Subject: Ear-loop welder on a work table

We equip small workshops that make face masks. They need a machine that fixes ear loops with one quick weld at a time. Please design an air-operated ultrasonic spot welder, built onto its own work table. We expect to sell 1,000 a year. It is a middle-priced machine, so cost counts, but it has to last in daily use.

It must work with our generator cabinet: 35 kHz, 1,500 W nominal, at most 800 V and 2 A. Timer, pedal and stop button are in the cabinet. Three leads come from it. A seven-pole lead for an M20 panel socket carries ultrasound, earth, 24 V and a hand-start contact. Two four-pole leads for M12 sockets carry 24 V signals: one sends the tip down, the other starts the timer's adjustable delay when a contact closes.

The air is dry and unoiled. At 0.5 MPa the drive should give 490 N of thrust, with at least 250 N reaching the work, and move at 100 mm/s. The air drive must withstand 10 bar. If the 24 V drops out, the tip must lift. Duty is 30 welds a minute, 2,000 hours a year.

A weld must be possible 80 mm in from the edge of the work. We need a 10 mm opening, work up to 6 mm thick without resetting, and up to 30 mm after resetting.

The operator sits, so keep a knee space 400 mm wide and 250 mm deep free under the front edge. With everything fitted, the table may be 1,300 x 660 mm and 18 kg. It rests on the workshop's own stand. Loops are cut at the table, so it needs a 600 mm scale in centimetres and inches.

The welding unit must lift out for cleaning with one tool, hang from a hook meanwhile, and have its own start switch for trial welds.

---

**What the push does to the machine**

The hard case is 490 N at the tip, pushing up on a head that reaches out over the work. The 80 mm throat has to be free of everything near the table, including the switch that starts the timer. I put the tip 115 mm in front of the column face. The drive stands between the two, with its rods 15 mm from the column and 100 mm from the tip. That offset puts 490 × 0.1 = 49 N·m on the rods, and most of the sizes follow from it.

**Where the drive sits**

A cylinder directly above the welding gun would see no offset. But the gun's top is already 249 mm above the table and its cable leaves there. The cylinder would need a taller column, and an arm carrying 490 × 0.115 = 56 N·m. A portal with two columns would be stiffer but would close off one side of the work. I choose a single column with the cylinder on its face.

**Two pistons that also guide**

One piston for 490 N at 0.5 MPa needs a bore of just over 35 mm and a separate guide against turning. Two 25 mm pistons give 2 × 491 mm² × 0.5 MPa = 491 N, and the pair cannot turn. They fit a body 30 mm deep, 73 mm wide and 72 mm long.

Catalogue twin-rod cylinders of this size have 12 mm rods and are rated for far smaller moments. At 24.5 N·m a 12 mm rod would see 144 MPa and bend three times as far as a 16 mm one. So the cylinder is our own, with C45 rods ground to 15.96 mm. They see 61 MPa, and about 80 MPa at the tapped and flattened neck.

Each rod runs in a PTFE-lined bush at the very front of its cover, with the seal behind it. The piston carries a guide ring. Bush and ring are 41 mm apart at 12 mm of stroke and 33 mm at the full 20 mm, so each takes 600 to 750 N. On the ring that is 749 / (25 × 5) = 6 MPa, against its rating of 15 MPa.

Friction in these guides costs force. With a coefficient of 0.1 at full stroke, the tip keeps 490 / (1 + 4 × 0.1 × 50 / 33) = 305 N. With 0.05 at 12 mm it keeps about 394 N.

**From the rods to the gun**

A steel end plate joins the rods. Its M8 screws are class 12.9, tightened to 25 kN. A torque wrench can fall a fifth short of that, and the joints then stay shut up to 20 kN × 2.5 mm = 50 N·m, against the 24.5 N·m applied. Ordinary screws at 16 kN would let them open at 40, and the regulator's full 8 bar puts 39 on them.

A wrench can also go a fifth over. The heads then press on the plate with 30 kN / 56 mm² = 536 MPa. Free-cutting steel yields at some 400 MPa, so the plate is tempered 42CrMo4, which yields at about 750. The 11.5 mm of thread in each rod sees 30 kN / 200 mm² = 150 MPa of shear, and C45 bears twice that.

Under the plate hangs a bracket of 60 × 60 × 4 mm stainless square tube, 78 mm wide at the column and 110 mm at the front. The tube's open ends give access to the nuts inside. Two M5 screws hold it at 1.5 kN each (490 × 86 / 14 / 2), and dowels set its position.

A slit aluminium clamp grips the gun's barrel. One M8 screw frees the gun.

**Height, thick work and the start signal**

Work 30 mm thick could be met with a longer stroke, but every millimetre of stroke brings the guides closer together or lengthens the body. The cylinder slides on the column instead, 12 mm down and 26 mm up. A tongue in a column slot keeps it upright. Four M4 screws hold it by friction: 4 × 3 kN × 0.15 = 1.8 kN against 490 N.

A striker on the head trips a roller switch after about 3 mm of travel, and the cabinet's delay then lets the force build. The switch ends 50.4 mm above the table and the head's floor cannot come below 52 mm, so the head never lands on it. When the height changes, the striker is screwed the other way by the same amount. Its 90 mm length keeps it in its thread at both ends.

**The 35 kHz gun**

A straight steel bar half a wave long is 5,100 m/s / (2 × 35 kHz) = 73 mm. The tapered horn comes out at 84 mm by estimate, and the first one is trimmed to resonance. It is 42CrMo4 with an 8 mm tip, to be hardened. Behind it, one M8 bolt squeezes four piezo rings between an aluminium front mass and a steel rear mass.

The front mass has a flange at the node, held between two phenolic rings, so little vibration reaches the barrel. A 25 mm fan blows air down the ceramics, through twenty holes in the flange and out at the nose. At an estimated 9 W of loss and 0.3 l/s the air warms by 25 K.

The housing carries the start lever and a fold-away wire hanger.

**Making a thousand a year**

- The column is stock 80 × 80 mm profile, sawn, slotted and tapped.
- The cylinder body is an extrusion with both bores in it. Dry air and 3.6 million cycles of 24 mm make 86 km of sliding a year, so the bores are honed and hard-anodised to Ra 0.4.
- Most round parts are turned. The end plate and clamp are milled.
- Housing shells, column cap and bumpers are moulded. The shells' openings lie at the parting or face outward, so plain two-plate moulds do.
- The sheet brackets are laser-cut and bent. The head's bracket is sawn from tube and milled.
- The table is 25 mm painted plywood, routed, with the scale engraved.
- The anvil is 420 stainless, to be hardened, 120 mm across.

Seals, bushes, guide rings, piezo rings, fan, switches, valve, regulator and connectors are bought.

**Air and wiring**

A 5/2 spring-return valve feeds the lower port when its coil is off. The head then rises with 2 × (491 − 200) × 0.5 = 291 N, against about 21 N of weight. Valve and sockets hang near the column, clear of the knees. Regulator and shut-off hang outside the front edge, 350 mm to one side, within reach.

Gun cable and air tubes run down inside the column. The live core has double insulation and sits in moulded forks, away from the 24 V parts.

**Building and servicing**

Column and anvil are bolted to the table first. The cylinder is built with end plate and bracket; the head screws go in through the bracket's floor. It slides onto the column from above, and the cap closes the top. The gun is tested with its plug on, then lowered into the clamp.

Circlips open the cylinder for new seals. The gun is replaced whole, with its cable; with the air tubes drawn, its 18.5 mm plug passes easily through the cap's 25 mm hole.

**Check against the brief**

- Thrust 490 N: met, 491 N at 0.5 MPa.
- 250 N at the work: 305 to 394 N calculated, before the seals' friction, which has to be measured and taken off; to be tested.
- 100 mm/s: set at the throttles; to be tested.
- 10 bar in the drive: missed while the tip presses on the work, where each rod joint would see 49 N·m. The full 25 kN holds 25 × 2.5 = 62 N·m, but a torque wrench that falls a fifth short leaves 50, and nothing for the joint's settling. So the preload has to be measured, and a way to do that on these screws has to be worked out and tried. The body's sides see only 1 × 13 / 2 = 6.5 MPa at the cover seats; to be tested.
- Tip lifts without 24 V: met while there is air. Without air the head sinks.
- 30 welds a minute: travel and a 0.3 s delay take 0.54 s of each 2 s, which leaves 1.46 s for the finger ring, welding and handling. To be tested, as is seal life over 2,000 hours.
- Weld 80 mm in: met, 92.7 mm from the switch's screw heads to the tip's axis.
- Opening 10 mm: met, 12 mm.
- Work thickness: met. At 6 mm, 6 mm of travel is left, and the switch needs 3. Raised fully, the opening is 38 mm.
- Envelope: met, 1,150 × 596 mm over the gauge.
- Mass: met, about 15 kg, of which 10 kg is plywood.
- Knee space: met, 297 mm deep and 488 mm wide, as the nearest tube clip ends 244 mm to the side of the tip. The anvil screws are 25 mm long, with their nuts sunk 13 mm, and end 4.8 mm inside the table. Screws of 30 mm would stand 0.2 mm proud of its underside.
- Scale: met, 710 mm.
- Lifting out, hook, start switch: met with one hex key, if the cable reaches. The horn clears the clamp after 125 mm of lift, and the hook must lie within the cable's slack; the length for both has to be worked out.
- Cabinet: sockets match, and the gun connectors are rated 1 kV and 5 A. Resonance, and how much of the 1,500 W the stack can take, are to be tested.
- Price: not costed.

Weak spots I accept:

- At full thrust a tip free to slide may move some 1.5 mm outward, an estimate to be tested.
- The switch senses travel, not force.

Weak spots I do not accept:

- The regulator can reach 8 bar, and its gauge still needs a mark at 5. That puts 39 N·m on rod joints good for 50 before they settle, so it stays open until their preload is measured.

- The 12 mm opening has no finger guard. A light ring must drop round the tip first and pass 24 V to the valve only once it is down on the work. Its force and switching height have to be worked out and tested, and it costs time and some view of the weld.

The model that follows has no finger ring yet. The ring and the preload of the rod screws hold up its release.

design.py (build123d, millimetres) builds the pieces and their assembly, and ends with product, the parts list, where each made piece names the folder of its shop programs. Its other words: bodies: what moves as one, the first standing still; joins: how the copies of a body hold; joints: a tree, each at 0 in the pose drawn; after: joints that move first; holds_by: the pair that keeps a setting, or hand, or load; stops: copies that meet at the end of a range; followers: pushed along until they touch; springs: their two ends; cables: drawn only; order: each copy with the way it comes from, and how far; show: about six seconds of the product at work; stands: false if it is held, hung or bolted down; mounted: what a wall, door or bench holds; carries: the load of its use; yearly: how many are made in a year; spec: the ratings, loads, sizes and flows of such a product; drives: what moves each axis; tools: tool points with their payload; tolerances: datums, sizes and fits that matter, by piece. Part 1 of 3:

FILE: design.py
"""Pneumatic ultrasonic spot welder on its work table: a twin-rod cylinder on a column lowers a clamped 35 kHz gun onto an anvil."""
import functools
import math

from build123d import *


# Table. Heights (_H) count from its face, x and y from the column's axis.
TABLE_Z = 181  # room for the air parts that hang under it
TABLE_W, TABLE_BACK, TABLE_R = 535, -188, 6
TABLE_L, TABLE_T = 1150, 25
LINE_HOLE = 25  # for cables and tubes, in the cap
TABLE_HOLE = 32  # the gun's plug passes beside the tubes
PILOT_D, PILOT_DEEP = 3, 19
RULE_X, RULE_W, RULE_L, RULE_LINE, RULE_DEEP = 313, 18, 710, 1, 0.5
RULE_SCALES = [(RULE_X, 10, 6, 3), (RULE_X + RULE_W, 25.4, -6, -3)]  # root of the ticks, pitch, whole and half tick
CLEAR = {3: 3.4, 4: 4.5, 5: 5.5, 8: 9}
PITCH = {3: 0.5, 4: 0.7, 5: 0.8, 8: 1.25, 10: 1, 37: 1}
EDGE, LEAD = 0.3, 0.5  # broken edges and lead-ins
DRAFT, DRILL_POINT = 1, 0.3
RAMP = 30  # slope of the seals' lead-ins and of the striker's nose
RAMP_RUN = 0.5 / math.tan(math.radians(RAMP))  # its length for each millimetre of diameter

# Column (stock profile 80 x 80, two slots 8 in each face) and cap
COLUMN, COLUMN_H, COLUMN_WALL, COLUMN_R = 80, 250, 2.5, 1.5
FACE = COLUMN / 2
SLOT_PITCH, CORE_D, CORE_TAP = 40, 6.8, 22
SLOT_8 = (8.2, 4.5, 14, 9, 9.6, 12.2)  # profile slot 8: opening, lip, width, depth of that width, floor, depth
COLUMN_WEB, CORE_BOSS = 1.8, 14
SCREW_SLOT = 4.5  # milled into three of the profile's chambers, behind the cylinder
STRIP_L, STRIP_W, STRIP_T, STRIP_PITCH = 40, 8, 5, 15  # nut strips in those chambers
CORES = [(i * SLOT_PITCH / 2, j * SLOT_PITCH / 2) for i in (-1, 1) for j in (-1, 1)]
SIDE_HOLE_X, SIDE_HOLE_H, SIDE_HOLE_D = 2, 90, 6
LEAD_HOLE = (SIDE_HOLE_X, -27)  # the switch cable drops down the chamber behind the side hole and through the table here
CAP_T, CAP_WALL, CAP_R = 4, 2, 3
PEG_SEAT, PEG_TIGHT, PEG_GRIP, PEG_L, PEG_BORE = 7, 0.08, 2.9, 6, 4
PEG_SLIT = 2  # the split pegs spring, so that a hand pulls the cap off with about 80 N

# Anvil
HORN_X = 155
ANVIL_D, ANVIL_T, ANVIL_PCD, ANVIL_EDGE, ANVIL_SINK = 120, 5, 100, 1, 9.4
ANVIL_HOLES = [(ANVIL_PCD / 2 * math.cos(math.radians(a)), ANVIL_PCD / 2 * math.sin(math.radians(a))) for a in range(45, 360, 90)]
NUT_SINK_D, NUT_SINK = 14, 13  # nuts and screw ends lie inside the table, clear of the knees
TIP_GAP = 12

# Twin-rod cylinder
BODY_T, BODY_W, BODY_L, BODY_H = 30, 73, 72, 163
ROD_X = FACE + BODY_T / 2
BORE, BORE_YS, STROKE = 25, (-17, 17), 20
BORE_RA, HARD_COAT = 0.4, 25  # micrometres: seals and wear rings run in honed, hard-anodised bores
SEAT_D, COVER_D = 26, 25.94
CLIP_D, CLIP_SLOT, CLIP_EDGE, CLIP_T = 27.2, 1.3, 1.8, 1.2  # DIN 472, bore 26
MOUTH_D = 26.8  # ramps lead each cover's O-ring into its seat, at the mouth and again behind the circlip groove
FRONT_L, REAR_L = 21.6, 4.2
FRONT_Z = CLIP_EDGE + CLIP_SLOT
REAR_Z = BODY_L - FRONT_Z - REAR_L
ENTRY_D, ENTRY_Z = 25.5, 60.5  # the piston seal passes the upper port in this wider entry, and a ramp leads it into the bore
REAR_SEAT_Z = round(REAR_Z + EDGE + (SEAT_D - COVER_D) * RAMP_RUN, 2)
BORE_RAMPS = [(SEAT_D, ENTRY_D, REAR_SEAT_Z), (ENTRY_D, BORE, ENTRY_Z)]  # from and to diameter, upper end
RING_ROOT, RING_SLOT, FRONT_RING_Z = 23.6, 2, 17  # for an O-ring 23 x 1.5
BUMPER_D, BUMPER_BORE, BUMPER_T, BUMPER_SUNK, BUMPER_TIGHT = 21.5, 17, 1.5, 1, 0.3
BUSH_D, BUSH_L = 18, 10  # a wrapped bush is sold oversize for an H7 seat; it is drawn as it sits
WIPER_D, WIPER_L, WIPER_Z, ROD_PASS = 21, 4, 11.5, 17  # the seal lies behind the bush, which keeps bush and wear ring far apart
PORT_ZS, PORT_D, PORT_TAP, PORT_DEEP = (63, 32), 4.2, 5.5, 41.5  # M5 ports, drilled on through the web
STRIPS = [(0, 39), (-33, 41), (33, 41)]
MOUNTS, MOUNT_SINK_D, MOUNT_SINK = [(0, STRIPS[0][1] + s * STRIP_PITCH) for s in (1, -1)] + STRIPS[1:], 8.5, 5.2
RISE = COLUMN_H - BODY_H - STRIPS[1][1] - STRIP_L / 2
SLOT_ENDS = [(y, BODY_H + z - TIP_GAP) for y, z in MOUNTS[1:]]
TONGUE_W, TONGUE_T = 8, 2  # runs in a slot of the column and keeps the cylinder upright
TONGUE_L = COLUMN_H - BODY_H - RISE  # its end meets the cap when the nut strips reach the column's top
SENSOR_D, SENSOR_X, SENSOR_MOUTH = 4.2, 12.3, 3
FLUTE_W, FLUTE_PITCH = 2, 9  # two grooves down the far side
STOP_X, STOP_TAP = -6, 17.5  # the stop screw trims up to 10 off the stroke
ROD_D, ROD_PLAY, ROD_SUNK, ROD_SCREW, ROD_TAP = 16, 0.04, 1.5, 8, 14
STUD_D, STUD_ROOT, ROD_STUD, RELIEF = 10, 8.4, 10.5, 2  # M10 x 1
ROD_FLATS, ROD_FLAT_Z, ROD_FLAT_L = 13, 2, 6
ROD_NECK, ROD_NECK_L = 15.2, 9  # the flats lie on a neck that passes inside the rod seal's lips, and a ramp then spreads these
PISTON_D, PISTON_L, SKIRT_D, SKIRT_L, CROWN_D = 24.5, 19, 22.5, 8, 23.8  # the rod sits in the skirt at its full diameter
SEAL_ROOT, SEAL_Z, SEAL_SLOT = 20.9, 9.1, 3.15  # for an O-ring 20 x 2.5
BAND_ROOT, BAND_Z, BAND_SLOT, BAND_W = 22, 13.1, 5.1, 5
SPANNER_PITCH, SPANNER_D, SPANNER_DEEP = 16, 3, 3  # holes for a pin spanner in the crown
PISTON_Z = REAR_Z + BUMPER_SUNK - BUMPER_T - PISTON_L
PLATE_W, PLATE_L, PLATE_T, PLATE_GAP = 28, 71, 10, 9
PLATE_H = BODY_H - PLATE_GAP - PLATE_T
PLATE_SEAT, JIG_YS = 15.4, (-30, 30)
ROD_L = PISTON_Z + SKIRT_L + PLATE_GAP + ROD_SUNK
PAD_D, PAD_TIGHT, PAD_L, PAD_SUNK = 8, 0.08, 5.5, 4
THROTTLE_LEANS, THROTTLE_AXIS, THROTTLE_REACH, TUBE_D = (26, 29), 13, 24.5, 6

# Head bracket (square tube) and gun clamp
TUBE, TUBE_WALL, TUBE_R, TUBE_X = 60, 4, 6.5, 42
TUBE_H = PLATE_H - TUBE
NARROW, WIDE, FLARE_FROM, FLARE_TO, FLARE_R = 78, 110, 32, 52, 8
KEY_HOLE = 9
ROOF_HOLE = 14  # round the heads of the rod screws
CLAMP_X, CLAMP_H, CLAMP_T, CLAMP_L, CLAMP_W = TUBE_X + TUBE, 107, 35, 89, 60
EAR_T, EAR_R, EAR_YS = 15, 4.5, (-42, 42)
BOLT_H = CLAMP_H + CLAMP_T / 2
SLIT, PINCH_X, PINCH_SINK_D, PINCH_SINK = 1.2, 80, 14, 10  # the screw's head lies on the far side
DOWEL_D, DOWEL_L, DOWEL_SLIP, DOWEL_DEEP = 4, 14, 4.1, 10  # dowels set the bracket to the end plate and the clamp to the bracket
PLATE_DOWELS, CLAMP_DOWEL_YS = [(8, -28), (8, 28)], (-25, 25)

# Acoustic stack: horn and transducer are each half a wave long at 35 kHz
TIP_H = ANVIL_T + TIP_GAP
TIP_D, NECK_D, STACK_D, NECK_Z, SHOULDER_Z, HORN_L = 8, 16, 25, 45, 55, 84
HORN_FLATS, HORN_FLAT_L, JOINT_TAP = 22, 8, 12  # spanner flats on both sides of the joint
MASS_H = TIP_H + HORN_L
MASS_L, FLANGE_D, FLANGE_Z, FLANGE_T = 37.5, 34, 32.5, 2  # flange at the node
AIR_HOLES, AIR_HOLE_D, AIR_PCD = 20, 2.5, 28.2  # all the fan's air runs down the ceramics, through the flange and out of the nose
CERAMIC_BORE, CERAMIC_T, CERAMICS, REAR_MASS_L, REAR_MASS_BORE = 10, 3, 4, 6, 8.2
FOIL, TAB_W, TAB_R, TAB_UP, TAB_BEND = 0.3, 3, 14, 1.9, 0.6
TAB_ANGLES, LIVE_WIRE, CORE_WIRE = (180, 120), 2.4, 1.4  # live and return; the live core is double-insulated silicone wire for 10 kV
STACK_H, LAYER = MASS_H + MASS_L, CERAMIC_T + FOIL
SLEEVE_D, SLEEVE_BORE, SLEEVE_L = 9.9, 8.1, 12.8

# Barrel that carries the stack
BARREL_D, BARREL_PLAY, BARREL_H, BARREL_L = 40, 0.03, 113, 41
BARREL_BORE, BARREL_MOUTH, BARREL_TOP_D, BARREL_NECK = 36, 32, 37, 35
NOSE_THREAD, BARREL_THREAD_L = 37, 8  # M37 x 1
CUP_PLAY, CUP_BORE, CUP_T, CUP_LIP = 0.06, 31, 2, 0.8  # two hard rings cup the flange's rim; the nose cap clamps them with 2 kN (15 N m)
FLANGE_H = MASS_H + FLANGE_Z
LEDGE_Z = FLANGE_H + FLANGE_T + CUP_T - BARREL_H
LINER_D, LINER_BORE, LINER_L, LINER_GAP = 31.9, 31.2, 18, 5  # a turn of film, whose ends lie either side of the earth screw's tip
SHELL_H = CLAMP_H + CLAMP_T
NECK_FROM, NECK_W, KEY_W, KEY_DEEP = SHELL_H - BARREL_H, 3, 10, 2
EARTH_TURN, EARTH_Z, EARTH_FLAT, STAR_T, SPLIT_T = 50, 36.5, 18.2, 0.4, 0.8  # earth screw, on a flat; lock washers are drawn plain
LUG_D, LUG_T, LUG_CRIMP_D, LUG_CRIMP_L, LUG_AXIS, LUG_REACH = 5.5, 0.7, 3, 4.5, 1.6, 9
NOSE_D, NOSE_HEAD, NOSE_L, NOSE_BORE, NOSE_ROOT, NOSE_PINS, NOSE_PIN_DEEP = 39, 4, 7, 29, 35.4, 34, 2.5
NOSE_H = BARREL_H - 0.5  # the cap's head stays clear of the barrel
SPACER_D, SPACER_H = 35.8, NOSE_H + NOSE_L
SPACER_L = FLANGE_H - CUP_T - SPACER_H

# Gun housing. A shell's x runs up the gun, its y toward the operator, its z away from the parting.
SHELL_STEP, SHELL_WALL = 7, 2.2
SHELL_ROWS = [  # back, front, half depth, fullness
    (-21, 21, 27, 4.5), (-21, 21, 26.5, 4.2), (-21, 21, 26, 3.8), (-21, 21, 25, 3.4), (-21, 21, 24, 3.1), (-21, 21, 23, 2.9),
    (-21.5, 20.5, 22, 2.8), (-23, 20, 21, 2.8), (-23.5, 19.5, 20, 2.8), (-23.5, 19, 19, 2.8), (-23.5, 18.5, 18, 2.7),
    (-23, 17.5, 17, 2.6), (-22.5, 16, 15.5, 2.5), (-19.5, 14, 13.5, 2.3), (-13.5, 12, 11.5, 2.1), (-10, 10, 10, 2)]
SHELL_L = SHELL_STEP * (len(SHELL_ROWS) - 1)
SHELL_SCREW_X, SHELL_SCREW_Y, SHELL_SEAT, BOSS_D = 35, 18, 8, 5.4
NUB_X, NUB_T, NUB_Y, NUB_R = 86, 3.4, -19, 8
FAN, FAN_T, FAN_X, RIB, BULKHEAD = 25, 7, 47, 1.3, 1.1  # it blows toward the horn
VENT_X, VENT_Y, VENTS, VENT_PITCH, VENT_L, VENT_W = 67.5, -4, 7, 4.5, 12, 2  # the fan's intake, in the rear shell
LIVE_Y, LIVE_Z, FORK_XS, FORK_PRONG = -13.8, 2.7, (24, VENT_X - VENT_PITCH / 2), 1.6  # forks hold the live core away from the 24 V parts
NOTCH_W, NOTCH_DEEP = 3.4, 1.7  # return and earth cores pass the fan's bulkhead here
PANE_X, PANE_Y, PANE_L, PANE_W = 68, -22.5, 15, 5  # sunk pane in the back
OVAL_X, OVAL_Z, OVAL_L, OVAL_W = 42, 21.3, 6.5, 4.5  # oval dimple in the front shell
TRIGGER_X, TRIGGER_Y, TRIGGER_PITCH, TRIGGER_T, PLUNGER_OFF, PLUNGER_TOP = 66, 5, 9.5, 6.4, 2.5, 8.9  # microswitch 20 x 10
TAG_COM, TAG_NO, TAG_NC = -8, 0.8, 8  # its solder tags: common at the plunger's end, normally open, normally closed
PUSH_X, PUSH_D, PUSH_TIP_D, PUSH_SEAT, PUSH_TIGHT, PUSH_PASS = TRIGGER_X - PLUNGER_OFF, 4, 1, 3, 0.04, 7.2
PIVOT_X, PIVOT_Y, PIVOT_D, PIVOT_L, PIVOT_BOSS = 82, 8, 4, 22, 7
LEVER_T, LEVER_W, LEVER_R, LEVER_HEADING, LEVER_SWING = 2, 9, 2.1, 175, 3
LEVER_PATH = [(13.5, -30), (18.5, -47), (31, 82), (8.5, 270)]  # straight and bend, from the tail to the curl
LEVER_MID = LEVER_R + LEVER_T / 2
LEVER_LEAN = math.radians(90 - LEVER_PATH[2][1])
LEVER_KNEE = PIVOT_Y + LEVER_PATH[3][0] + LEVER_R * math.tan(math.radians(LEVER_PATH[2][1] / 2))
PUSH_Y = TRIGGER_Y + PLUNGER_TOP + PUSH_TIP_D / 2 * math.sin(LEVER_LEAN)
PUSH_L = round((LEVER_KNEE - PUSH_Y) * math.cos(LEVER_LEAN) + (PIVOT_X + LEVER_R - PUSH_X) * math.sin(LEVER_LEAN), 2)
SPRING_D, SPRING_WIRE, SPRING_COILS, SPRING_FREE, SPRING_SEAT = 5.6, 0.6, 5, 12, 1.28  # on the push pin, from switch case to lever, 7 N
SPRING_L = round(PUSH_L + SPRING_SEAT, 2)
REST_X, REST_L, REST_LEAN = 54, 3, LEVER_LEAN - math.radians(LEVER_SWING)  # the pressed lever's knee lands on this rest
LEVER_OFF = (LEVER_KNEE - PIVOT_Y) * math.cos(LEVER_LEAN) + LEVER_R * math.sin(LEVER_LEAN)
REST_Y = PIVOT_Y + (LEVER_OFF + (PIVOT_X - REST_X) * math.sin(REST_LEAN)) / math.cos(REST_LEAN)
HANGER_X, HANGER_WIRE, HANGER_HALF, HANGER_L, HANGER_R, HANGER_END = 90, 2.2, 17.5, 41, 4.4, 5
EYE_D, EYE_Z, EYE_FLOOR = 4.6, 7.8, 1.2  # blind bosses insulate the hanger's ends
HANGER_FREE = 4  # degrees by which the bow is bent further than it sits, so that its legs pinch the housing
COLLAR_D, COLLAR_HEAD, COLLAR_NECK, COLLAR_SLOT, COLLAR_FOOT_D, COLLAR_FOOT = 18, 2, 12.6, 2.65, 14.6, 1.35
COLLAR_BORE, COLLAR_CUP_D, COLLAR_CUP, GUN_CABLE = 10, 14, 1, 7.5
COLLAR_L = COLLAR_FOOT + COLLAR_SLOT + COLLAR_HEAD
COLLAR_TOP = SHELL_H + SHELL_L + COLLAR_HEAD

# Limit switch (V3 pattern) and its bracket. The switch stands upright below the head's lowest place, and a striker passes its roller.
SHEET, SHEET_R = 2, 2
ANGLE_X, ANGLE_H, ANGLE_L, ANGLE_FOOT, ANGLE_LEG = 49, 3, 68, 26, 65
LEG_TOP = TUBE_H - TIP_GAP - STROKE - 1  # the leg ends below the head's path, at a relief slit
ANGLE_SCREW_X, ANGLE_SCREW_HS, SPARE_HOLE_H, ANGLE_SLOT = 31, (17, 59.5), 72, 10
ANGLE_TAP = 18  # through both walls of the column's corner chamber
SWITCH_SET = 4  # slots move the switch to and from the striker
V3_L, V3_W, V3_T, V3_HOLES, V3_HINGE, V3_TABS = 27.8, 15.9, 10.3, [(-11.1, 5.15), (11.1, -5.15)], (-11.5, 8.2), (-1.5, 4.5)
V3_LEVER, V3_TILT, V3_SWING, V3_ROLLER = 25, 6.9, 6.8, 4.8
SWITCH_X, SWITCH_Y, SWITCH_H = ANGLE_X + V3_T / 2, 11, 36.5  # set low enough that the head cannot reach its case
# The striker is screwed through the bracket's floor and follows the height setting. It trips the switch after 3 of stroke and presses the roller 2.2 of its 3.
STRIKER_THREAD, STRIKER_L, STRIKER_D, STRIKER_PLAIN, STRIKER_TIP, STRIKER_H = 10, 90, 8, 30, 3, 24.5  # M10 x 1
STRIKER_Y, STRIKER_NOSE = JIG_YS[1], round((STRIKER_D - STRIKER_TIP) * RAMP_RUN, 1)

# Valve and sockets under the table, regulator outside the operator's edge
FLANGE_W, FLANGE_SCREW = 32, 20
PANEL_X, PANEL_L, PANEL_DROP, PANEL_SCREWS = -9, 70, 76, (-25, 25)
AIR_H, VALVE_Y = -80, -135
OUTBOARD, REGULATOR_Y, REGULATOR_AXIS = 15, -350, 19
OUTBOARD_X = TABLE_BACK + TABLE_W + OUTBOARD
FEED_Y, FEED_CLIP_XS, P_CLIP_T, P_CLIP_HOLE = -260, (290, 130), 1.2, 11  # the tube from regulator to valve
VALVE_T, VALVE_TALL, OUTLETS, EXHAUSTS, VALVE_HOLES = 18, 27, (-9.5, 9.5), (-16, 16), [(-8, -9), (8, -9)]
REGULATOR, REGULATOR_LUG, REGULATOR_HOLES = 30, 4, [(-13, -22), (13, 22)]
G18, G18_PITCH = 9.728, 0.907  # G1/8
SOCKET_Y, SOCKET_H, SOCKET_PANEL_L, SOCKET_DROP, SOCKET_SCREWS = 110, -75, 100, 70, (-38, 38)
SOCKETS = [(0, 20), (28, 12), (-28, 12)]  # x and thread: gun, limit switch, valve
PILOTS = [(x - FLANGE_SCREW, y + s) for x, y in ((PANEL_X, VALVE_Y), (OUTBOARD_X - OUTBOARD, REGULATOR_Y)) for s in PANEL_SCREWS]
PILOTS += [(s, SOCKET_Y + FLANGE_SCREW) for s in SOCKET_SCREWS]
CLIP_PILOTS = [(x, FEED_Y + P_CLIP_HOLE) for x in FEED_CLIP_XS]

# Holes of the angle brackets: along the bend, from the outer corner, diameter, slot length across the bend
SWITCH_FOOT_HOLES = [(ANGLE_H + ANGLE_L / 2 - h, ANGLE_X - ANGLE_SCREW_X - 1, CLEAR[4], ANGLE_SLOT) for h in ANGLE_SCREW_HS]
SWITCH_LEG_HOLES = [(ANGLE_H + ANGLE_L / 2 - SWITCH_H + u, SWITCH_Y + v + FACE + SHEET, CLEAR[3], CLEAR[3] + SWITCH_SET) for u, v in V3_HOLES]
PANEL_FOOT_HOLES = [(s, FLANGE_SCREW, CLEAR[4], 0) for s in PANEL_SCREWS]
PANEL_LEG_HOLES = [(-v, u - AIR_H - TABLE_T, CLEAR[3], 0) for u, v in VALVE_HOLES]
OUTBOARD_FOOT_HOLES = [(s, FLANGE_SCREW + OUTBOARD, CLEAR[4], 0) for s in PANEL_SCREWS]
OUTBOARD_LEG_HOLES = [(-v, u - AIR_H - TABLE_T, CLEAR[4], 0) for u, v in REGULATOR_HOLES]
SOCKET_FOOT_HOLES = [(s, FLANGE_SCREW, CLEAR[4], 0) for s in SOCKET_SCREWS]
SOCKET_LEG_HOLES = [(x, -SOCKET_H - TABLE_T, d + 0.3, 0) for x, d in SOCKETS]

UP, DOWN = (Align.CENTER, Align.CENTER, Align.MIN), (Align.CENTER, Align.CENTER, Align.MAX)
CUT = Mode.SUBTRACT


def half_section(*points):
    """The section of a turned piece, from (diameter, z) points."""
    with BuildSketch(Plane.XZ) as section:
        with BuildLine():
            Polyline(*[(d / 2, z) for d, z in points], close=True)
        make_face()
    return section.sketch


def groove(d, root, z, width):
    return [(d, z), (root, z), (root, z + width), (d, z + width)]


def ring(d, bore, length, edge=0):
    with BuildPart() as part:
        Cylinder(d / 2, length, align=UP)
        if edge:
            chamfer(part.edges().filter_by(GeomType.CIRCLE), edge)
        if bore:
            Hole(bore / 2)
    return part.part


# ---------------------------------------------------------------- frame

def make_table_top():
    with BuildPart() as table:
        with BuildSketch():
            with Locations((TABLE_BACK + TABLE_W / 2, 0)):
                RectangleRounded(TABLE_W, TABLE_L, TABLE_R)
        extrude(amount=-TABLE_T)
        Hole(TABLE_HOLE / 2)
        with Locations(*CORES, LEAD_HOLE):
            Hole(CLEAR[8] / 2)
        with Locations(*[(HORN_X + x, y, -TABLE_T) for x, y in ANVIL_HOLES]):
            Hole(CLEAR[4] / 2)
            Cylinder(NUT_SINK_D / 2, NUT_SINK, align=UP, mode=CUT)
        with Locations(*[(x, y, -TABLE_T) for x, y in PILOTS + CLIP_PILOTS]):
            Cylinder(PILOT_D / 2, PILOT_DEEP, align=UP, mode=CUT)
        with BuildSketch():  # the rule: centimetres on one side, inches on the other
            with Locations((RULE_X + RULE_W / 2, 0), (RULE_X + RULE_W, 0)):
                SlotCenterToCenter(RULE_L + 2 * RULE_LINE, RULE_LINE, rotation=90)
            for root, pitch, *ticks in RULE_SCALES:
                for half, tick in enumerate(ticks):
                    with Locations(*[(root + tick / 2, RULE_L / 2 - (k + half / 2) * pitch) for k in range(round(RULE_L / pitch))]):
                        SlotCenterToCenter(abs(tick), RULE_LINE)
        extrude(amount=-RULE_DEEP, mode=CUT)
    return table.part


def slot_outline(at, grow=0):
    """A T-slot in the column's +x face; grown, the metal that backs it."""
    opening, lip, width, side, floor, deep = SLOT_8
    half = [(0, width / 2 + grow)] if grow else [(-1, opening / 2), (lip, opening / 2), (lip, width / 2)]
    half += [(side + 0.4 * grow, width / 2 + grow), (deep + grow, floor / 2 + 0.4 * grow)]
    return [(FACE - d, at + w) for d, w in half] + [(FACE - d, at - w) for d, w in reversed(half)]


def column_section():
    slots = [(s * SLOT_PITCH / 2, turn) for turn in range(0, 360, 90) for s in (-1, 1)]
    with BuildSketch() as voids:
        Rectangle(COLUMN - 2 * COLUMN_WALL, COLUMN - 2 * COLUMN_WALL)
        for at, turn in slots:
            Polygon(*slot_outline(at, COLUMN_WEB), align=None, rotation=turn, mode=CUT)
        with Locations(*CORES):
            RectangleRounded(CORE_BOSS, CORE_BOSS, 3, mode=CUT)
        with PolarLocations(SLOT_PITCH / 2, 4):  # webs from core to core
            Rectangle(COLUMN_WEB, SLOT_PITCH, mode=CUT)
    with BuildSketch() as section:
        RectangleRounded(COLUMN, COLUMN, COLUMN_R)
        add(voids.sketch, mode=CUT)
        for at, turn in slots:
            Polygon(*slot_outline(at), align=None, rotation=turn, mode=CUT)
        with Locations(*CORES):
            Circle(CORE_D / 2, mode=CUT)
    return section.sketch


def make_column():
    with BuildPart() as column:
        extrude(column_section(), amount=COLUMN_H)
        with Locations(*CORES):
            Cylinder(8 / 2, CORE_TAP, align=UP, mode=CUT)
        with Locations(*[(x, y, COLUMN_H) for x, y in CORES]):
            Cylinder(PEG_SEAT / 2, PEG_L + 2, align=DOWN, mode=CUT)
        with BuildSketch(Plane.YZ.offset(FACE)):
            for y, h in SLOT_ENDS:
                SlotCenterPoint((y, COLUMN_H), (y, h), SCREW_SLOT)
        extrude(amount=-COLUMN_WALL, mode=CUT)
        with Locations(Plane.XZ.offset(FACE)):
            with Locations(*[(ANGLE_SCREW_X, h) for h in (*ANGLE_SCREW_HS, SPARE_HOLE_H)]):
                Hole(4 / 2, ANGLE_TAP)
            with Locations((SIDE_HOLE_X, SIDE_HOLE_H)):
                CounterSinkHole(SIDE_HOLE_D / 2, SIDE_HOLE_D / 2 + LEAD, 2 * COLUMN_WALL, 90)
    return column.part


def make_slot_nut():
    with BuildPart() as strip:
        Box(STRIP_L, STRIP_W, STRIP_T, align=DOWN)
        with GridLocations(STRIP_PITCH, 0, 3, 1):
            Hole(4 / 2)
    return strip.part


def make_column_cap():
    roof, grip = CAP_T - CAP_WALL, PEG_SEAT + PEG_TIGHT
    with BuildPart() as peg:  # for the column's cores
        revolve(half_section((PEG_BORE, roof), (grip + 0.2, roof), (grip, 0), (grip, -PEG_GRIP), (grip - 1, -PEG_L), (PEG_BORE + 0.3, -PEG_L)), Axis.Z)
        with BuildSketch(Plane.XY.offset(roof)):
            Rectangle(PEG_SLIT, 2 * PEG_SEAT)
        extrude(amount=roof + PEG_L, dir=(0, 0, -1), taper=-DRAFT, mode=CUT)
    with BuildPart() as cap:
        with BuildSketch():
            RectangleRounded(COLUMN, COLUMN, CAP_R)
        extrude(amount=CAP_T, taper=DRAFT)
        with BuildSketch():  # hollow underneath
            RectangleRounded(COLUMN - 2 * CAP_WALL, COLUMN - 2 * CAP_WALL, CAP_R - CAP_WALL)
        extrude(amount=CAP_T - CAP_WALL, taper=DRAFT, mode=CUT)
        Cone(LINE_HOLE / 2 + 1.5, LINE_HOLE / 2 + 1.6, CAP_T - CAP_WALL, align=UP)
        Cone(LINE_HOLE / 2, LINE_HOLE / 2 + 0.2, CAP_T, align=UP, mode=CUT)
        with Locations(*CORES):
            add(peg.part)
    return cap.part


def make_anvil():
    with BuildPart() as anvil:
        Cylinder(ANVIL_D / 2, ANVIL_T, align=UP)
        chamfer(anvil.edges().sort_by(Axis.Z)[-1], ANVIL_EDGE)
        with Locations(*[(x, y, ANVIL_T) for x, y in ANVIL_HOLES]):
            CounterSinkHole(CLEAR[4] / 2, ANVIL_SINK / 2, counter_sink_angle=90)
    return anvil.part


def angle_bracket(length, foot, leg, foot_holes, leg_holes, bare=0):
    """Bent sheet with its outer corner on the x axis: the foot runs along +y, the leg along +z. The first bare millimetres have no leg."""
    with BuildPart() as angle:
        with BuildSketch(Plane.YZ.offset(length / 2)) as section:
            Polygon((0, 0), (foot, 0), (foot, SHEET), (SHEET, SHEET), (SHEET, leg), (0, leg), align=None)
            fillet(section.vertices().sort_by_distance((SHEET, SHEET))[0], SHEET_R)
            fillet(section.vertices().sort_by_distance((0, 0))[0], SHEET_R + SHEET)
        extrude(amount=bare - length)
        if bare:
            extrude(bare_foot(length, foot, bare), amount=SHEET)
        fillet(angle.edges().filter_by(Axis.Z).group_by(Axis.Y)[-1] + angle.edges().filter_by(Axis.Y).group_by(Axis.Z)[-1], SHEET_R)
        for plane, holes in ((Plane.XY, foot_holes), (Plane.XZ, leg_holes)):
            with BuildSketch(plane):
                for along, out, d, slot in holes:
                    with Locations((along, out)):
                        SlotOverall(slot, d, rotation=90) if slot else Circle(d / 2)
            extrude(amount=SHEET, both=True, mode=CUT)
    return angle.part


def bare_foot(length, foot, bare):
    """The flat end of a foot, parted from the bend by a relief slit."""
    with BuildSketch() as end:
        with Locations((-length / 2, 0)):
            Rectangle(bare, foot, align=Align.MIN)
        fillet(end.vertices().sort_by_distance((-length / 2, 0))[0], SHEET_R)
        with Locations((bare - (length + SHEET) / 2, 0)):
            SlotCenterToCenter(2 * (SHEET_R + SHEET) + SHEET, SHEET, rotation=90, mode=CUT)
    return end.sketch


SWITCH_BRACKET = (ANGLE_L, ANGLE_FOOT, ANGLE_LEG, SWITCH_FOOT_HOLES, SWITCH_LEG_HOLES, ANGLE_H + ANGLE_L - LEG_TOP)
VALVE_BRACKET = (PANEL_L, FLANGE_W, PANEL_DROP, PANEL_FOOT_HOLES, PANEL_LEG_HOLES)
REGULATOR_BRACKET = (PANEL_L, FLANGE_W + OUTBOARD, PANEL_DROP, OUTBOARD_FOOT_HOLES, OUTBOARD_LEG_HOLES)
SOCKET_BRACKET = (SOCKET_PANEL_L, FLANGE_W, SOCKET_DROP, SOCKET_FOOT_HOLES, SOCKET_LEG_HOLES)


def make_switch_bracket():
    return angle_bracket(*SWITCH_BRACKET)


def make_valve_bracket():
    return angle_bracket(*VALVE_BRACKET)


def make_regulator_bracket():
    return angle_bracket(*REGULATOR_BRACKET)


def make_socket_bracket():
    return angle_bracket(*SOCKET_BRACKET)


# ---------------------------------------------------------------- cylinder

def body_section(bore):
    with BuildSketch() as section:
        Rectangle(BODY_T, BODY_W)
        chamfer(section.vertices(), EDGE)
        with GridLocations(2 * SENSOR_X, 0, 2, 1):  # grooves for slot sensors
            Circle(SENSOR_D / 2, mode=CUT)
        with GridLocations(BODY_T, 0, 2, 1):
            Rectangle(SENSOR_D, SENSOR_MOUTH, mode=CUT)
        with Locations((0, BODY_W / 2)), GridLocations(FLUTE_PITCH, 0, 2, 1):
            SlotCenterToCenter(FLUTE_W, FLUTE_W, rotation=90, mode=CUT)
        with Locations((-BODY_T / 2, SLOT_PITCH / 2)):
            RectangleRounded(2 * TONGUE_T, TONGUE_W, LEAD)
        with Locations(*[(0, y) for y in BORE_YS]):
            Circle(bore / 2, mode=CUT)
    return section.sketch


def make_cylinder_body():
    with BuildPart() as body:
        extrude(body_section(BORE), amount=BODY_L)
        for end, seat in ((Plane.XY.offset(BODY_L), BODY_L - REAR_SEAT_Z), (Plane.XY.rotated((180, 0, 0)), FRONT_Z + FRONT_L)):
            with Locations(end), Locations(*[(0, y) for y in BORE_YS]):
                CounterSinkHole(SEAT_D / 2, MOUTH_D / 2, seat, 2 * RAMP)
                with Locations((0, 0, -CLIP_EDGE)):
                    Cylinder(CLIP_D / 2, CLIP_SLOT, align=DOWN, mode=CUT)
                with Locations((0, 0, -FRONT_Z)):
                    Cone(SEAT_D / 2, MOUTH_D / 2, (MOUTH_D - SEAT_D) * RAMP_RUN, align=DOWN, mode=CUT)
        for wide, narrow, z in BORE_RAMPS:
            with Locations(*[(0, y, z) for y in BORE_YS]):
                Cylinder(wide / 2, BODY_L - z, align=UP, mode=CUT)
                Cone(narrow / 2, wide / 2, (wide - narrow) * RAMP_RUN, align=DOWN, mode=CUT)
        with Locations(Plane.YZ.offset(BODY_T / 2)), Locations(*MOUNTS):
            CounterBoreHole(CLEAR[4] / 2, MOUNT_SINK_D / 2, MOUNT_SINK)
        with Locations(Plane.XZ.offset(BODY_W / 2)), Locations(*[(0, z) for z in PORT_ZS]):
            CounterBoreHole(PORT_D / 2, 5 / 2, PORT_TAP, PORT_DEEP)
        with Locations((STOP_X, 0)):
            Cylinder(5 / 2, STOP_TAP, align=UP, mode=CUT)
        with Locations((-BODY_T / 2, 0, TONGUE_L)):
            Box(TONGUE_W, BODY_W, BODY_L, align=(Align.MAX, Align.CENTER, Align.MIN), mode=CUT)
    return body.part


def make_rear_cover():
    with BuildPart() as cover:
        revolve(half_section((0, BUMPER_SUNK), (BUMPER_D, BUMPER_SUNK), (BUMPER_D, 0), (COVER_D - 2 * EDGE, 0), (COVER_D, EDGE),
                             *groove(COVER_D, RING_ROOT, (REAR_L - RING_SLOT) / 2, RING_SLOT),
                             (COVER_D, REAR_L - EDGE), (COVER_D - 2 * EDGE, REAR_L), (0, REAR_L)), Axis.Z)
    return cover.part


def make_front_cover():
    floor = FRONT_L - BUMPER_SUNK
    with BuildPart() as cover:
        revolve(half_section((BUSH_D + 2 * LEAD, 0), (COVER_D - 2 * EDGE, 0), (COVER_D, EDGE), *groove(COVER_D, RING_ROOT, FRONT_RING_Z, RING_SLOT),
                             (COVER_D, FRONT_L - EDGE), (COVER_D - 2 * EDGE, FRONT_L), (BUMPER_D, FRONT_L), (BUMPER_D, floor), (ROD_PASS, floor),
                             *reversed(groove(ROD_PASS, WIPER_D, WIPER_Z, WIPER_L)), (ROD_PASS, BUSH_L), (BUSH_D, BUSH_L), (BUSH_D, LEAD)), Axis.Z)
    return cover.part


def spanner_hole(deep):
    """A drilled hole for a pin spanner, down from z = 0."""
    with BuildPart() as hole:
        revolve(half_section((0, 0), (SPANNER_D, 0), (SPANNER_D, -deep), (0, -deep - DRILL_POINT * SPANNER_D)), Axis.Z)
    return hole.part


def make_piston():
    with BuildPart() as piston:
        revolve(half_section((STUD_D, SKIRT_L), (ROD_D, SKIRT_L), (ROD_D, LEAD), (ROD_D + 2 * LEAD, 0), (SKIRT_D - 2 * EDGE, 0), (SKIRT_D, EDGE), (SKIRT_D, SKIRT_L),
                             (PISTON_D, SKIRT_L), *groove(PISTON_D, SEAL_ROOT, SEAL_Z, SEAL_SLOT), *groove(PISTON_D, BAND_ROOT, BAND_Z, BAND_SLOT)[:3],
                             (CROWN_D, BAND_Z + BAND_SLOT), (CROWN_D, PISTON_L - EDGE), (CROWN_D - 2 * EDGE, PISTON_L), (STUD_D, PISTON_L)), Axis.Z)
        with Locations((0, 0, PISTON_L)), GridLocations(SPANNER_PITCH, 0, 2, 1):
            add(spanner_hole(SPANNER_DEEP), mode=CUT)
    return piston.part


def make_piston_rod():
    d, end = ROD_D - ROD_PLAY, ROD_L + ROD_STUD
    with BuildPart() as rod:
        revolve(half_section((0, 0), (ROD_NECK - 2 * EDGE, 0), (ROD_NECK, EDGE), (ROD_NECK, ROD_NECK_L), (d, ROD_NECK_L + (d - ROD_NECK) * RAMP_RUN),
                             (d, ROD_L - EDGE), (d - 2 * EDGE, ROD_L), *groove(STUD_D, STUD_ROOT, ROD_L, RELIEF)[1:],
                             (STUD_D, end - LEAD), (STUD_D - 2 * LEAD, end), (0, end)), Axis.Z)
        Cylinder(ROD_SCREW / 2, ROD_TAP, align=UP, mode=CUT)
        with Locations((0, 0, ROD_FLAT_Z)), GridLocations(ROD_FLATS + ROD_D, 0, 2, 1):
            Box(ROD_D, ROD_D, ROD_FLAT_L, align=UP, mode=CUT)
    return rod.part


def make_bumper():
    return ring(BUMPER_D + BUMPER_TIGHT, BUMPER_BORE, BUMPER_T)


def make_stop_pad():
    return ring(PAD_D + PAD_TIGHT, 0, PAD_L, EDGE)


def make_end_plate():
    with BuildPart() as plate:
        Box(PLATE_W, PLATE_L, PLATE_T, align=UP)
        with Locations(*[(0, y, PLATE_T) for y in BORE_YS]):
            CounterBoreHole(CLEAR[ROD_SCREW] / 2, PLATE_SEAT / 2, ROD_SUNK)
            Cone(PLATE_SEAT / 2, PLATE_SEAT / 2 + EDGE, EDGE, align=DOWN, mode=CUT)
        with Locations(*[(0, y) for y in JIG_YS]):
            Hole(5 / 2)
        with Locations(*[(x, y, PLATE_T) for x, y in PLATE_DOWELS]):
            CounterSinkHole(DOWEL_D / 2, DOWEL_D / 2 + EDGE, counter_sink_angle=90)
        with Locations((STOP_X, 0, PLATE_T)):
            Hole(PAD_D / 2, PAD_SUNK)
            Cone(PAD_D / 2, PAD_D / 2 + EDGE, EDGE, align=DOWN, mode=CUT)
    return plate.part


# ---------------------------------------------------------------- head

def bracket_plan(beyond=1):
    half = [(-beyond, NARROW / 2), (FLARE_FROM, NARROW / 2), (FLARE_TO, WIDE / 2), (TUBE + beyond, WIDE / 2)]
    with BuildSketch() as plan:
        Polygon(*[(x, -y) for x, y in half], *reversed(half), align=None)
        fillet(plan.vertices().filter_by_position(Axis.X, FLARE_FROM, FLARE_TO), FLARE_R)
    return plan.sketch


def make_head_bracket():
    with BuildPart() as bracket:
        with BuildSketch(Plane.XZ), Locations((TUBE / 2, TUBE / 2)):
            RectangleRounded(TUBE, TUBE, TUBE_R)
            RectangleRounded(TUBE - 2 * TUBE_WALL, TUBE - 2 * TUBE_WALL, TUBE_R - TUBE_WALL, mode=CUT)
        extrude(amount=WIDE, both=True)
        extrude(bracket_plan(), amount=2 * TUBE, both=True, mode=Mode.INTERSECT)
        with Locations((ROD_X - TUBE_X, 0, TUBE)):  # roof
            for spots, d in (([(0, y) for y in JIG_YS], CLEAR[5]), ([(0, y) for y in BORE_YS], ROOF_HOLE), (PLATE_DOWELS, DOWEL_SLIP)):
                with Locations(*spots):
                    Hole(d / 2, TUBE_R)
        for y, d in zip(JIG_YS, (KEY_HOLE, STRIKER_THREAD)):  # floor: the head screws pass through both holes, and the far one then takes the striker
            with Locations((ROD_X - TUBE_X, y)):
                Hole(d / 2, TUBE_R)
        for ys, d in ((EAR_YS, CLEAR[8]), (CLAMP_DOWEL_YS, DOWEL_SLIP)):  # front wall
            with Locations(Plane.YZ.offset(TUBE)), Locations(*[(y, BOLT_H - TUBE_H) for y in ys]):
                Hole(d / 2, TUBE_R)
    return bracket.part


def make_striker():
    with BuildPart() as striker:
        revolve(half_section((0, 0), (STRIKER_TIP, 0), (STRIKER_D, STRIKER_NOSE), (STRIKER_D, STRIKER_PLAIN), (STRIKER_THREAD, STRIKER_PLAIN + 1),
                             (STRIKER_THREAD, STRIKER_L - LEAD), (STRIKER_THREAD - 2 * LEAD, STRIKER_L), (0, STRIKER_L)), Axis.Z)
    return striker.part


def clamp_plan(radius=EAR_R):
    with BuildSketch() as plan:
        Rectangle(EAR_T, WIDE, align=(Align.MIN, Align.CENTER))
        Rectangle(CLAMP_L, CLAMP_W, align=(Align.MIN, Align.CENTER))
        fillet([plan.vertices().sort_by_distance((EAR_T, s * CLAMP_W / 2))[0] for s in (-1, 1)], radius)
    return plan.sketch


def make_gun_clamp():
    with BuildPart() as clamp:
        extrude(clamp_plan(), amount=CLAMP_T)
        with Locations((HORN_X - CLAMP_X, 0, CLAMP_T)):
            CounterSinkHole(BARREL_D / 2, BARREL_D / 2 + EDGE, counter_sink_angle=90)
            Box(CLAMP_L, SLIT, CLAMP_T, align=(Align.MIN, Align.CENTER, Align.MAX), mode=CUT)
        with Locations(Plane.YZ), Locations(*[(y, CLAMP_T / 2) for y in EAR_YS]):
            Hole(CLEAR[8] / 2)
        with Locations(Plane((PINCH_X, CLAMP_W / 2, CLAMP_T / 2), z_dir=(0, 1, 0))):
            CounterBoreHole(CLEAR[8] / 2, PINCH_SINK_D / 2, PINCH_SINK, CLAMP_W / 2)
        with Locations(Plane((PINCH_X, -CLAMP_W / 2, CLAMP_T / 2), z_dir=(0, -1, 0))):
            CounterSinkHole(8 / 2, 8 / 2 + LEAD, counter_sink_angle=90)
        with Locations(*[Plane((0, y, CLAMP_T / 2), z_dir=(-1, 0, 0)) for y in CLAMP_DOWEL_YS]):
            CounterSinkHole(DOWEL_D / 2, DOWEL_D / 2 + EDGE, DOWEL_DEEP, 90)
    return clamp.part


# ---------------------------------------------------------------- gun

def make_horn():
    with BuildPart() as horn:
        revolve(half_section((0, 0), (TIP_D - 2 * EDGE, 0), (TIP_D, EDGE), (NECK_D, NECK_Z), (STACK_D, SHOULDER_Z),
                             (STACK_D, HORN_L - EDGE), (STACK_D - 2 * EDGE, HORN_L), (0, HORN_L)), Axis.Z)
        with Locations((0, 0, HORN_L)):
            Cylinder(8 / 2, JOINT_TAP, align=DOWN, mode=CUT)
            with GridLocations(HORN_FLATS + STACK_D, 0, 2, 1):
                Box(STACK_D, STACK_D, HORN_FLAT_L, align=DOWN, mode=CUT)
    return horn.part


def make_front_mass():
    with BuildPart() as mass:
        Cylinder(STACK_D / 2, MASS_L, align=UP)
        chamfer(mass.edges().filter_by(GeomType.CIRCLE), EDGE)
        with Locations((0, 0, FLANGE_Z)):
            Cylinder((FLANGE_D - CUP_PLAY) / 2, FLANGE_T, align=UP)
        with PolarLocations(AIR_PCD / 2, AIR_HOLES):
            Hole(AIR_HOLE_D / 2)
        with GridLocations(HORN_FLATS + STACK_D, 0, 2, 1):
            Box(STACK_D, STACK_D, HORN_FLAT_L, align=UP, mode=CUT)
        Hole(8 / 2)
    return mass.part


def make_rear_mass():
    with BuildPart() as mass:
        add(ring(STACK_D, 0, REAR_MASS_L, EDGE))
        with Locations((0, 0, REAR_MASS_L)):  # the countersink clears the fillet under the head of the ISO 4762 bolt
            CounterSinkHole(REAR_MASS_BORE / 2, REAR_MASS_BORE / 2 + LEAD, counter_sink_angle=90)
    return mass.part


def make_insulating_sleeve():
    return ring(SLEEVE_D, SLEEVE_BORE, SLEEVE_L)


def make_electrode():
    root = STACK_D / 2 - 1
    with BuildPart() as electrode:
        Cylinder(STACK_D / 2, FOIL, align=UP)
        Hole(CERAMIC_BORE / 2)
        with BuildSketch(Plane.XZ) as tab:
            Polygon((root, 0), (TAB_R, 0), (TAB_R, TAB_UP), (TAB_R - FOIL, TAB_UP), (TAB_R - FOIL, FOIL), (root, FOIL), align=None)
            fillet(tab.vertices().sort_by_distance((TAB_R - FOIL, FOIL))[0], TAB_BEND)
            fillet(tab.vertices().sort_by_distance((TAB_R, 0))[0], TAB_BEND + FOIL)
        extrude(amount=TAB_W / 2, both=True)
    return electrode.part


EARTH_SEAT = Rot(0, 0, EARTH_TURN) * Location(Plane((EARTH_FLAT, 0, EARTH_Z), x_dir=(0, 0, 1), z_dir=(1, 0, 0)))


def make_barrel():
    d = BARREL_D - BARREL_PLAY
    with BuildPart() as barrel:
        revolve(half_section((NOSE_THREAD, 0), (d - 2 * LEAD, 0), (d, LEAD), (d, NECK_FROM), (BARREL_NECK, NECK_FROM), (BARREL_NECK, NECK_FROM + NECK_W),
                             (BARREL_TOP_D, NECK_FROM + NECK_W), (BARREL_TOP_D, BARREL_L - EDGE), (BARREL_TOP_D - 2 * EDGE, BARREL_L),
                             (BARREL_MOUTH + 2 * EDGE, BARREL_L), (BARREL_MOUTH, BARREL_L - EDGE), (BARREL_MOUTH, LEDGE_Z), (BARREL_BORE, LEDGE_Z),
                             (BARREL_BORE, BARREL_THREAD_L + RELIEF), (NOSE_THREAD + EDGE, BARREL_THREAD_L + RELIEF),
                             (NOSE_THREAD + EDGE, BARREL_THREAD_L), (NOSE_THREAD, BARREL_THREAD_L)), Axis.Z)
        with Locations((0, BARREL_NECK / 2, BARREL_L)):  # notch for the rear shell's key
            Box(KEY_W, 8, KEY_DEEP, align=DOWN, mode=CUT)
        with Locations(EARTH_SEAT):
            Box(BARREL_L - NECK_FROM, BARREL_D, 2, align=UP, mode=CUT)
            Cylinder(3 / 2, 4, align=DOWN, mode=CUT)
    return barrel.part

def make_nose_cap():
    with BuildPart() as cap:
        revolve(half_section((NOSE_BORE, -NOSE_HEAD), (NOSE_D - 2 * LEAD, -NOSE_HEAD), (NOSE_D, LEAD - NOSE_HEAD), (NOSE_D, 0), (NOSE_ROOT, 0), (NOSE_ROOT, RELIEF),
                             (NOSE_THREAD, RELIEF), (NOSE_THREAD, NOSE_L - LEAD), (NOSE_THREAD - 2 * LEAD, NOSE_L), (NOSE_BORE, NOSE_L)), Axis.Z)
        with Locations(Plane((0, 0, -NOSE_HEAD), x_dir=(1, 0, 0), z_dir=(0, 0, -1))), GridLocations(NOSE_PINS, 0, 2, 1):
            add(spanner_hole(NOSE_PIN_DEEP), mode=CUT)
    return cap.part


def make_spacer():
    return ring(SPACER_D, CUP_BORE, SPACER_L, EDGE)


def make_flange_ring():
    d, top = BARREL_BORE - CUP_PLAY, CUP_T + CUP_LIP
    with BuildPart() as cup:
        revolve(half_section((CUP_BORE, 0), (d - 2 * EDGE, 0), (d, EDGE), (d, top), (FLANGE_D + 2 * EDGE, top), (FLANGE_D, top - EDGE), (FLANGE_D, CUP_T), (CUP_BORE, CUP_T)), Axis.Z)
    return cup.part


def make_cable_collar():
    head = COLLAR_FOOT + COLLAR_SLOT
    with BuildPart() as collar:
        revolve(half_section((0, 0), (COLLAR_FOOT_D - 2 * EDGE, 0), (COLLAR_FOOT_D, EDGE), (COLLAR_FOOT_D, COLLAR_FOOT), (COLLAR_NECK, COLLAR_FOOT), (COLLAR_NECK, head),
                             (COLLAR_D, head), (COLLAR_D, COLLAR_L - EDGE), (COLLAR_D - 2 * EDGE, COLLAR_L), (0, COLLAR_L)), Axis.Z)
        with Locations((0, 0, COLLAR_L)):
            CounterBoreHole(COLLAR_BORE / 2, COLLAR_CUP_D / 2, COLLAR_CUP)
    return collar.part


def make_push_pin():
    with BuildPart() as pin:
        Cylinder(PUSH_D / 2, PUSH_L, align=UP)
        chamfer(pin.edges().sort_by(Axis.Z)[0], (PUSH_D - PUSH_TIP_D) / 2)
        with Locations((0, 0, PUSH_L)):
            Cylinder((PUSH_SEAT + PUSH_TIGHT) / 2, LEVER_T, align=UP)
        chamfer(pin.edges().sort_by(Axis.Z)[-1], EDGE)
    return pin.part


def make_lever_spring():
    return ring(SPRING_D, SPRING_D - 2 * SPRING_WIRE, SPRING_L)


def lever_line():
    """The middle of the lever's strip, in the XZ plane, and the centre of its curl."""
    with BuildLine() as line:
        here, way = Vector(0, 0, LEVER_T / 2), Vector(1, 0, 0)
        for straight, bend in LEVER_PATH:
            start = here + way * straight
            Line(here, start)
            centre = start + way.rotate(Axis.Y, -math.copysign(90, bend)) * LEVER_MID
            middle, here = (centre + (start - centre).rotate(Axis.Y, -bend * share) for share in (0.5, 1))
            ThreePointArc(start, middle, here)
            way = way.rotate(Axis.Y, -bend)
    return line.wire(), centre


# Places of lever and push pin, from the foot of the housing's axis
LEVER_AT = Pos(PIVOT_Y, 0, PIVOT_X) * Rot(0, -LEVER_HEADING, 0) * Pos(-lever_line()[1])
PUSH_AT = Pos(PUSH_Y, 0, PUSH_X) * Rot(0, LEVER_PATH[2][1], 0)
PUSH_HOLE = LEVER_AT.inverse() * PUSH_AT * Pos(0, 0, PUSH_L + LEVER_T)


def make_trigger_lever():
    with BuildPart() as lever:
        with BuildSketch(Plane.YZ):
            Rectangle(LEVER_W, LEVER_T, align=(Align.CENTER, Align.MIN))
        sweep(path=lever_line()[0])
        with Locations(PUSH_HOLE):
            Hole(PUSH_SEAT / 2, 2 * LEVER_T)
    return lever.part


def make_hanger():
    end, bow = HANGER_HALF - HANGER_R - HANGER_END, HANGER_HALF - HANGER_L
    with BuildPart() as hanger:
        with BuildLine() as path:
            FilletPolyline((0, -end), (0, -HANGER_HALF), (bow, -HANGER_HALF), radius=HANGER_R)
            ThreePointArc((bow, -HANGER_HALF), (-HANGER_L, 0), (bow, HANGER_HALF))
            FilletPolyline((bow, HANGER_HALF), (0, HANGER_HALF), (0, end), radius=HANGER_R)
        with BuildSketch(Plane.XZ.offset(end)):
            Circle(HANGER_WIRE / 2)
        sweep(path=path.wire())
    return hanger.part


def shell_section(x, back, front, depth, fullness):
    """Half a rounded section, whose sides lean in from the parting."""
    middle, half, lean = (back + front) / 2, (front - back) / 2, depth * math.tan(math.radians(2 * DRAFT))
    points = []
    for k in range(13):
        c, s = math.cos(k * math.pi / 12), math.sin(k * math.pi / 12) if 0 < k < 12 else 0
        r = (abs(c) ** fullness + s ** fullness) ** (-1 / fullness)
        points.append(Vector(x, middle + (half - lean * r * s) * r * c, depth * r * s))
    ways = [Vector(0, -lean, way * depth) * (math.pi / 12) for way in (1, -1)]
    return Face(Wire([Edge.make_spline(points, ways, parameters=list(range(13)), scale=False), Edge.make_line(points[-1], points[0])]))


@functools.cache
def shell_form(wall):
    """Half the housing as a solid; with a wall, the room inside it."""
    sections, last = [], len(SHELL_ROWS) - 1
    for k, row in enumerate(SHELL_ROWS):
        a, b = max(k - 1, 0), min(k + 1, last)
        sizes = [row[i] - math.copysign(wall * math.hypot(1, (SHELL_ROWS[b][i] - SHELL_ROWS[a][i]) / ((b - a) * SHELL_STEP)), row[i]) for i in range(3)]
        sections.append(shell_section(k * SHELL_STEP, *sizes, row[3]))
    start, lean = wall + 0.1, 30 * math.tan(math.radians(DRAFT))
    with BuildPart() as form:
        loft(sections)
        with BuildSketch(Plane.XZ):  # draft on both ends
            Polygon((start, -1), (SHELL_L - start, -1), (SHELL_L - start - lean, 29), (start + lean, 29), align=None)
        extrude(amount=30, both=True, mode=Mode.INTERSECT)
    return form.part


SHELL_SCREWS = [(SHELL_SCREW_X, s * SHELL_SCREW_Y) for s in (-1, 1)]
TRIGGER_PEGS = [(TRIGGER_X + s * TRIGGER_PITCH / 2, TRIGGER_Y) for s in (-1, 1)]


def scallops(grow):
    """The two recesses for the screw heads; grown, the wall behind them."""
    with BuildPart() as part:
        with BuildSketch(Plane.XY.offset(SHELL_SEAT - grow)):
            with Locations(*[(x + 1.5, y + math.copysign(3.2, y)) for x, y in SHELL_SCREWS]):
                RectangleRounded(9 + 2 * grow, 12 + 2 * grow, 2.8 + grow)
        extrude(amount=18, taper=-2 * DRAFT)
    return part.part


@functools.cache
def shell_openings():
    """What the core forms through the wall at the parting: seats of barrel and collar, push pin's hole, lever's window, sunk pane."""
    with BuildPart() as openings:
        for x, d in ((0, BARREL_NECK + 0.1), (SHELL_L, COLLAR_NECK + 0.1)):
            with Locations((x, 0)):
                Cylinder(d / 2, 3 * SHELL_WALL, rotation=(0, 90, 0))
        with Locations((PUSH_X + LEAD, 18)):
            Cylinder(PUSH_PASS / 2, 3 * SHELL_WALL, rotation=(90, 0, 0))
        with BuildSketch(), Locations((PIVOT_X + LEVER_MID - 0.3, 14.5)):
            Rectangle(LEVER_T + 1.2, 8.4)
        extrude(amount=LEVER_W / 2 + EDGE, taper=3 * DRAFT)
        with BuildSketch(), Locations((PANE_X, PANE_Y)):
            Rectangle(PANE_L, PANE_W, align=(Align.CENTER, Align.MAX))
        extrude(amount=PANE_W / 2, taper=3 * DRAFT)
        split(bisect_by=Plane.XY)
    return openings.part


@functools.cache
def shell_windows(front):
    """What the cavity forms from outside: the hanger's eye, and screw recesses and dimple in front or vents at the rear."""
    with BuildPart() as windows:
        with Locations((HANGER_X, 0, EYE_Z)):
            Cylinder(HANGER_WIRE / 2 - 0.02, 8, align=UP)
        if front:
            add(scallops(0))
            with BuildSketch(Plane.XY.offset(OVAL_Z)), Locations((OVAL_X, 0)):
                SlotOverall(OVAL_L, OVAL_W, rotation=90)
            extrude(amount=3, taper=-10 * DRAFT)
        else:
            with BuildSketch(Plane.XY.offset(12)), Locations((VENT_X, VENT_Y)), GridLocations(VENT_PITCH, 0, VENTS, 1):
                SlotOverall(VENT_L, VENT_W - 0.5, rotation=90)
            extrude(amount=16, taper=-3 * DRAFT)
    return windows.part


@functools.cache
def shell_skin(front):
    with BuildPart() as skin:
        add(shell_form(0))
        with BuildPart():  # the nub inside the folded hanger
            with BuildSketch():
                with Locations((NUB_X, NUB_Y)):
                    Trapezoid(NUB_T, NUB_R, 90 - 3 * DRAFT, align=(Align.CENTER, Align.MIN))
                fillet(vertices().group_by(Axis.Y)[-1], 1)
            revolve(axis=Axis((0, NUB_Y, 0), (1, 0, 0)), revolution_arc=180)
        with BuildSketch(), Locations((REST_X, REST_Y)):
            Rectangle(REST_L, REST_L, align=Align.MAX)
        extrude(amount=LEVER_W / 2 - 1, taper=DRAFT)
        add(shell_windows(front), mode=CUT)
    return skin.part


@functools.cache
def shell_room(front):
    with BuildPart() as carrier:  # ribs cradle the fan, and a bulkhead round it keeps its air from turning back
        with BuildSketch(Plane.XY.offset(FAN / 2 - 3)), Locations((FAN_X, 0)), GridLocations(0, FAN - 8, 1, 2):
            Rectangle(FAN_T + 4, RIB)
        extrude(amount=14, taper=-DRAFT)
        with BuildSketch():
            with Locations((FAN_X, 0)):
                Rectangle(BULKHEAD, 2 * FAN)
            if not front:
                with Locations(*[(x, LIVE_Y + LIVE_WIRE / 2 + FORK_PRONG) for x in FORK_XS]):
                    Rectangle(BULKHEAD, FAN / 2, align=(Align.CENTER, Align.MAX))
        extrude(amount=FAN, taper=-0.6 * DRAFT)
        pockets = [(FAN_X, 0, FAN / 2 + 0.05, FAN_T + 0.1, FAN + 0.1)]  # place, depth, length, width
        if not front:
            pockets += [(FAN_X, 0, FAN / 2 + NOTCH_DEEP, FAN_T, NOTCH_W), (FAN_X, LIVE_Y + LIVE_WIRE / 2, LIVE_Z + LIVE_WIRE / 2, FAN_T, 2 * LIVE_WIRE)]
            pockets += [(x, LIVE_Y, LIVE_Z + LIVE_WIRE / 2, FAN_T, LIVE_WIRE) for x in FORK_XS]
        for x, y, deep, length, width in pockets:
            with BuildSketch(Plane.XY.offset(deep)), Locations((x, y)):
                Rectangle(length, width)
            extrude(amount=deep + 1, dir=(0, 0, -1), taper=-DRAFT, mode=CUT)
    with BuildPart() as room:
        add(shell_form(SHELL_WALL))
        add(carrier.part, mode=CUT)
        for spots, z, d in ((SHELL_SCREWS, 0, BOSS_D), (TRIGGER_PEGS, TRIGGER_T / 2 + 0.05, 3.4), ([(PIVOT_X, PIVOT_Y)], LEVER_W / 2 + 0.15, PIVOT_BOSS),
                            ([(HANGER_X, 0)], EYE_Z - EYE_FLOOR, EYE_D)):
            with Locations(*[(x, y, z) for x, y in spots]):
                Cone(d / 2, d / 2 + 0.25, 20, align=UP, mode=CUT)
        if front:
            add(scallops(1.6), mode=CUT)
        else:
            with Locations(*[(x, y, 0.3) for x, y in TRIGGER_PEGS]):
                Cone(1.1, 1.15, TRIGGER_T / 2, align=UP, mode=CUT)
            with BuildSketch(Plane.XY.offset(BARREL_MOUTH / 2 + 0.2)), Locations((BARREL_L - NECK_FROM - 0.7, 0)):
                Rectangle(KEY_DEEP, KEY_W - 0.3)
            extrude(amount=10.5, taper=-DRAFT / 2, mode=CUT)
        with Locations(*SHELL_SCREWS):
            Cone(1.35, 1.25, SHELL_SEAT, align=UP) if front else Cone(0.9, 0.8, 10, align=UP)
        with Locations((PIVOT_X, PIVOT_Y, 1)):
            Cone(PIVOT_D / 2 + 0.09, PIVOT_D / 2, PIVOT_L / 2 - 0.8, align=UP)
    return room.part


def shell(front):
    with BuildPart() as half:
        add(shell_skin(front))
        add(shell_room(front), mode=CUT)
        add(shell_openings(), mode=CUT)
        if front:
            mirror(about=Plane.XY, mode=Mode.REPLACE)
    return half.part


def make_front_shell():
    return shell(True)


def make_rear_shell():
    return shell(False)


# ---------------------------------------------------------------- bought parts

def hexagon(flats, z):
    with BuildSketch(Plane.XY.offset(z)) as sketch:
        RegularPolygon(flats / 2, 6, major_radius=False)
    return sketch.sketch


def make_cap_screw(d, length):  # ISO 4762
    head, key = {3: (5.5, 2.5), 4: (7, 3), 5: (8.5, 4), 8: (13, 6)}[d]
    with BuildPart() as screw:
        Cylinder(head / 2, d, align=UP)
        Cylinder(d / 2, length, align=DOWN)
        rims = screw.edges().filter_by(GeomType.CIRCLE).sort_by(Axis.Z)
        chamfer([rims[0], rims[-1]], d / 10)
        extrude(hexagon(key, d), amount=-0.55 * d, mode=CUT)
    return screw.part
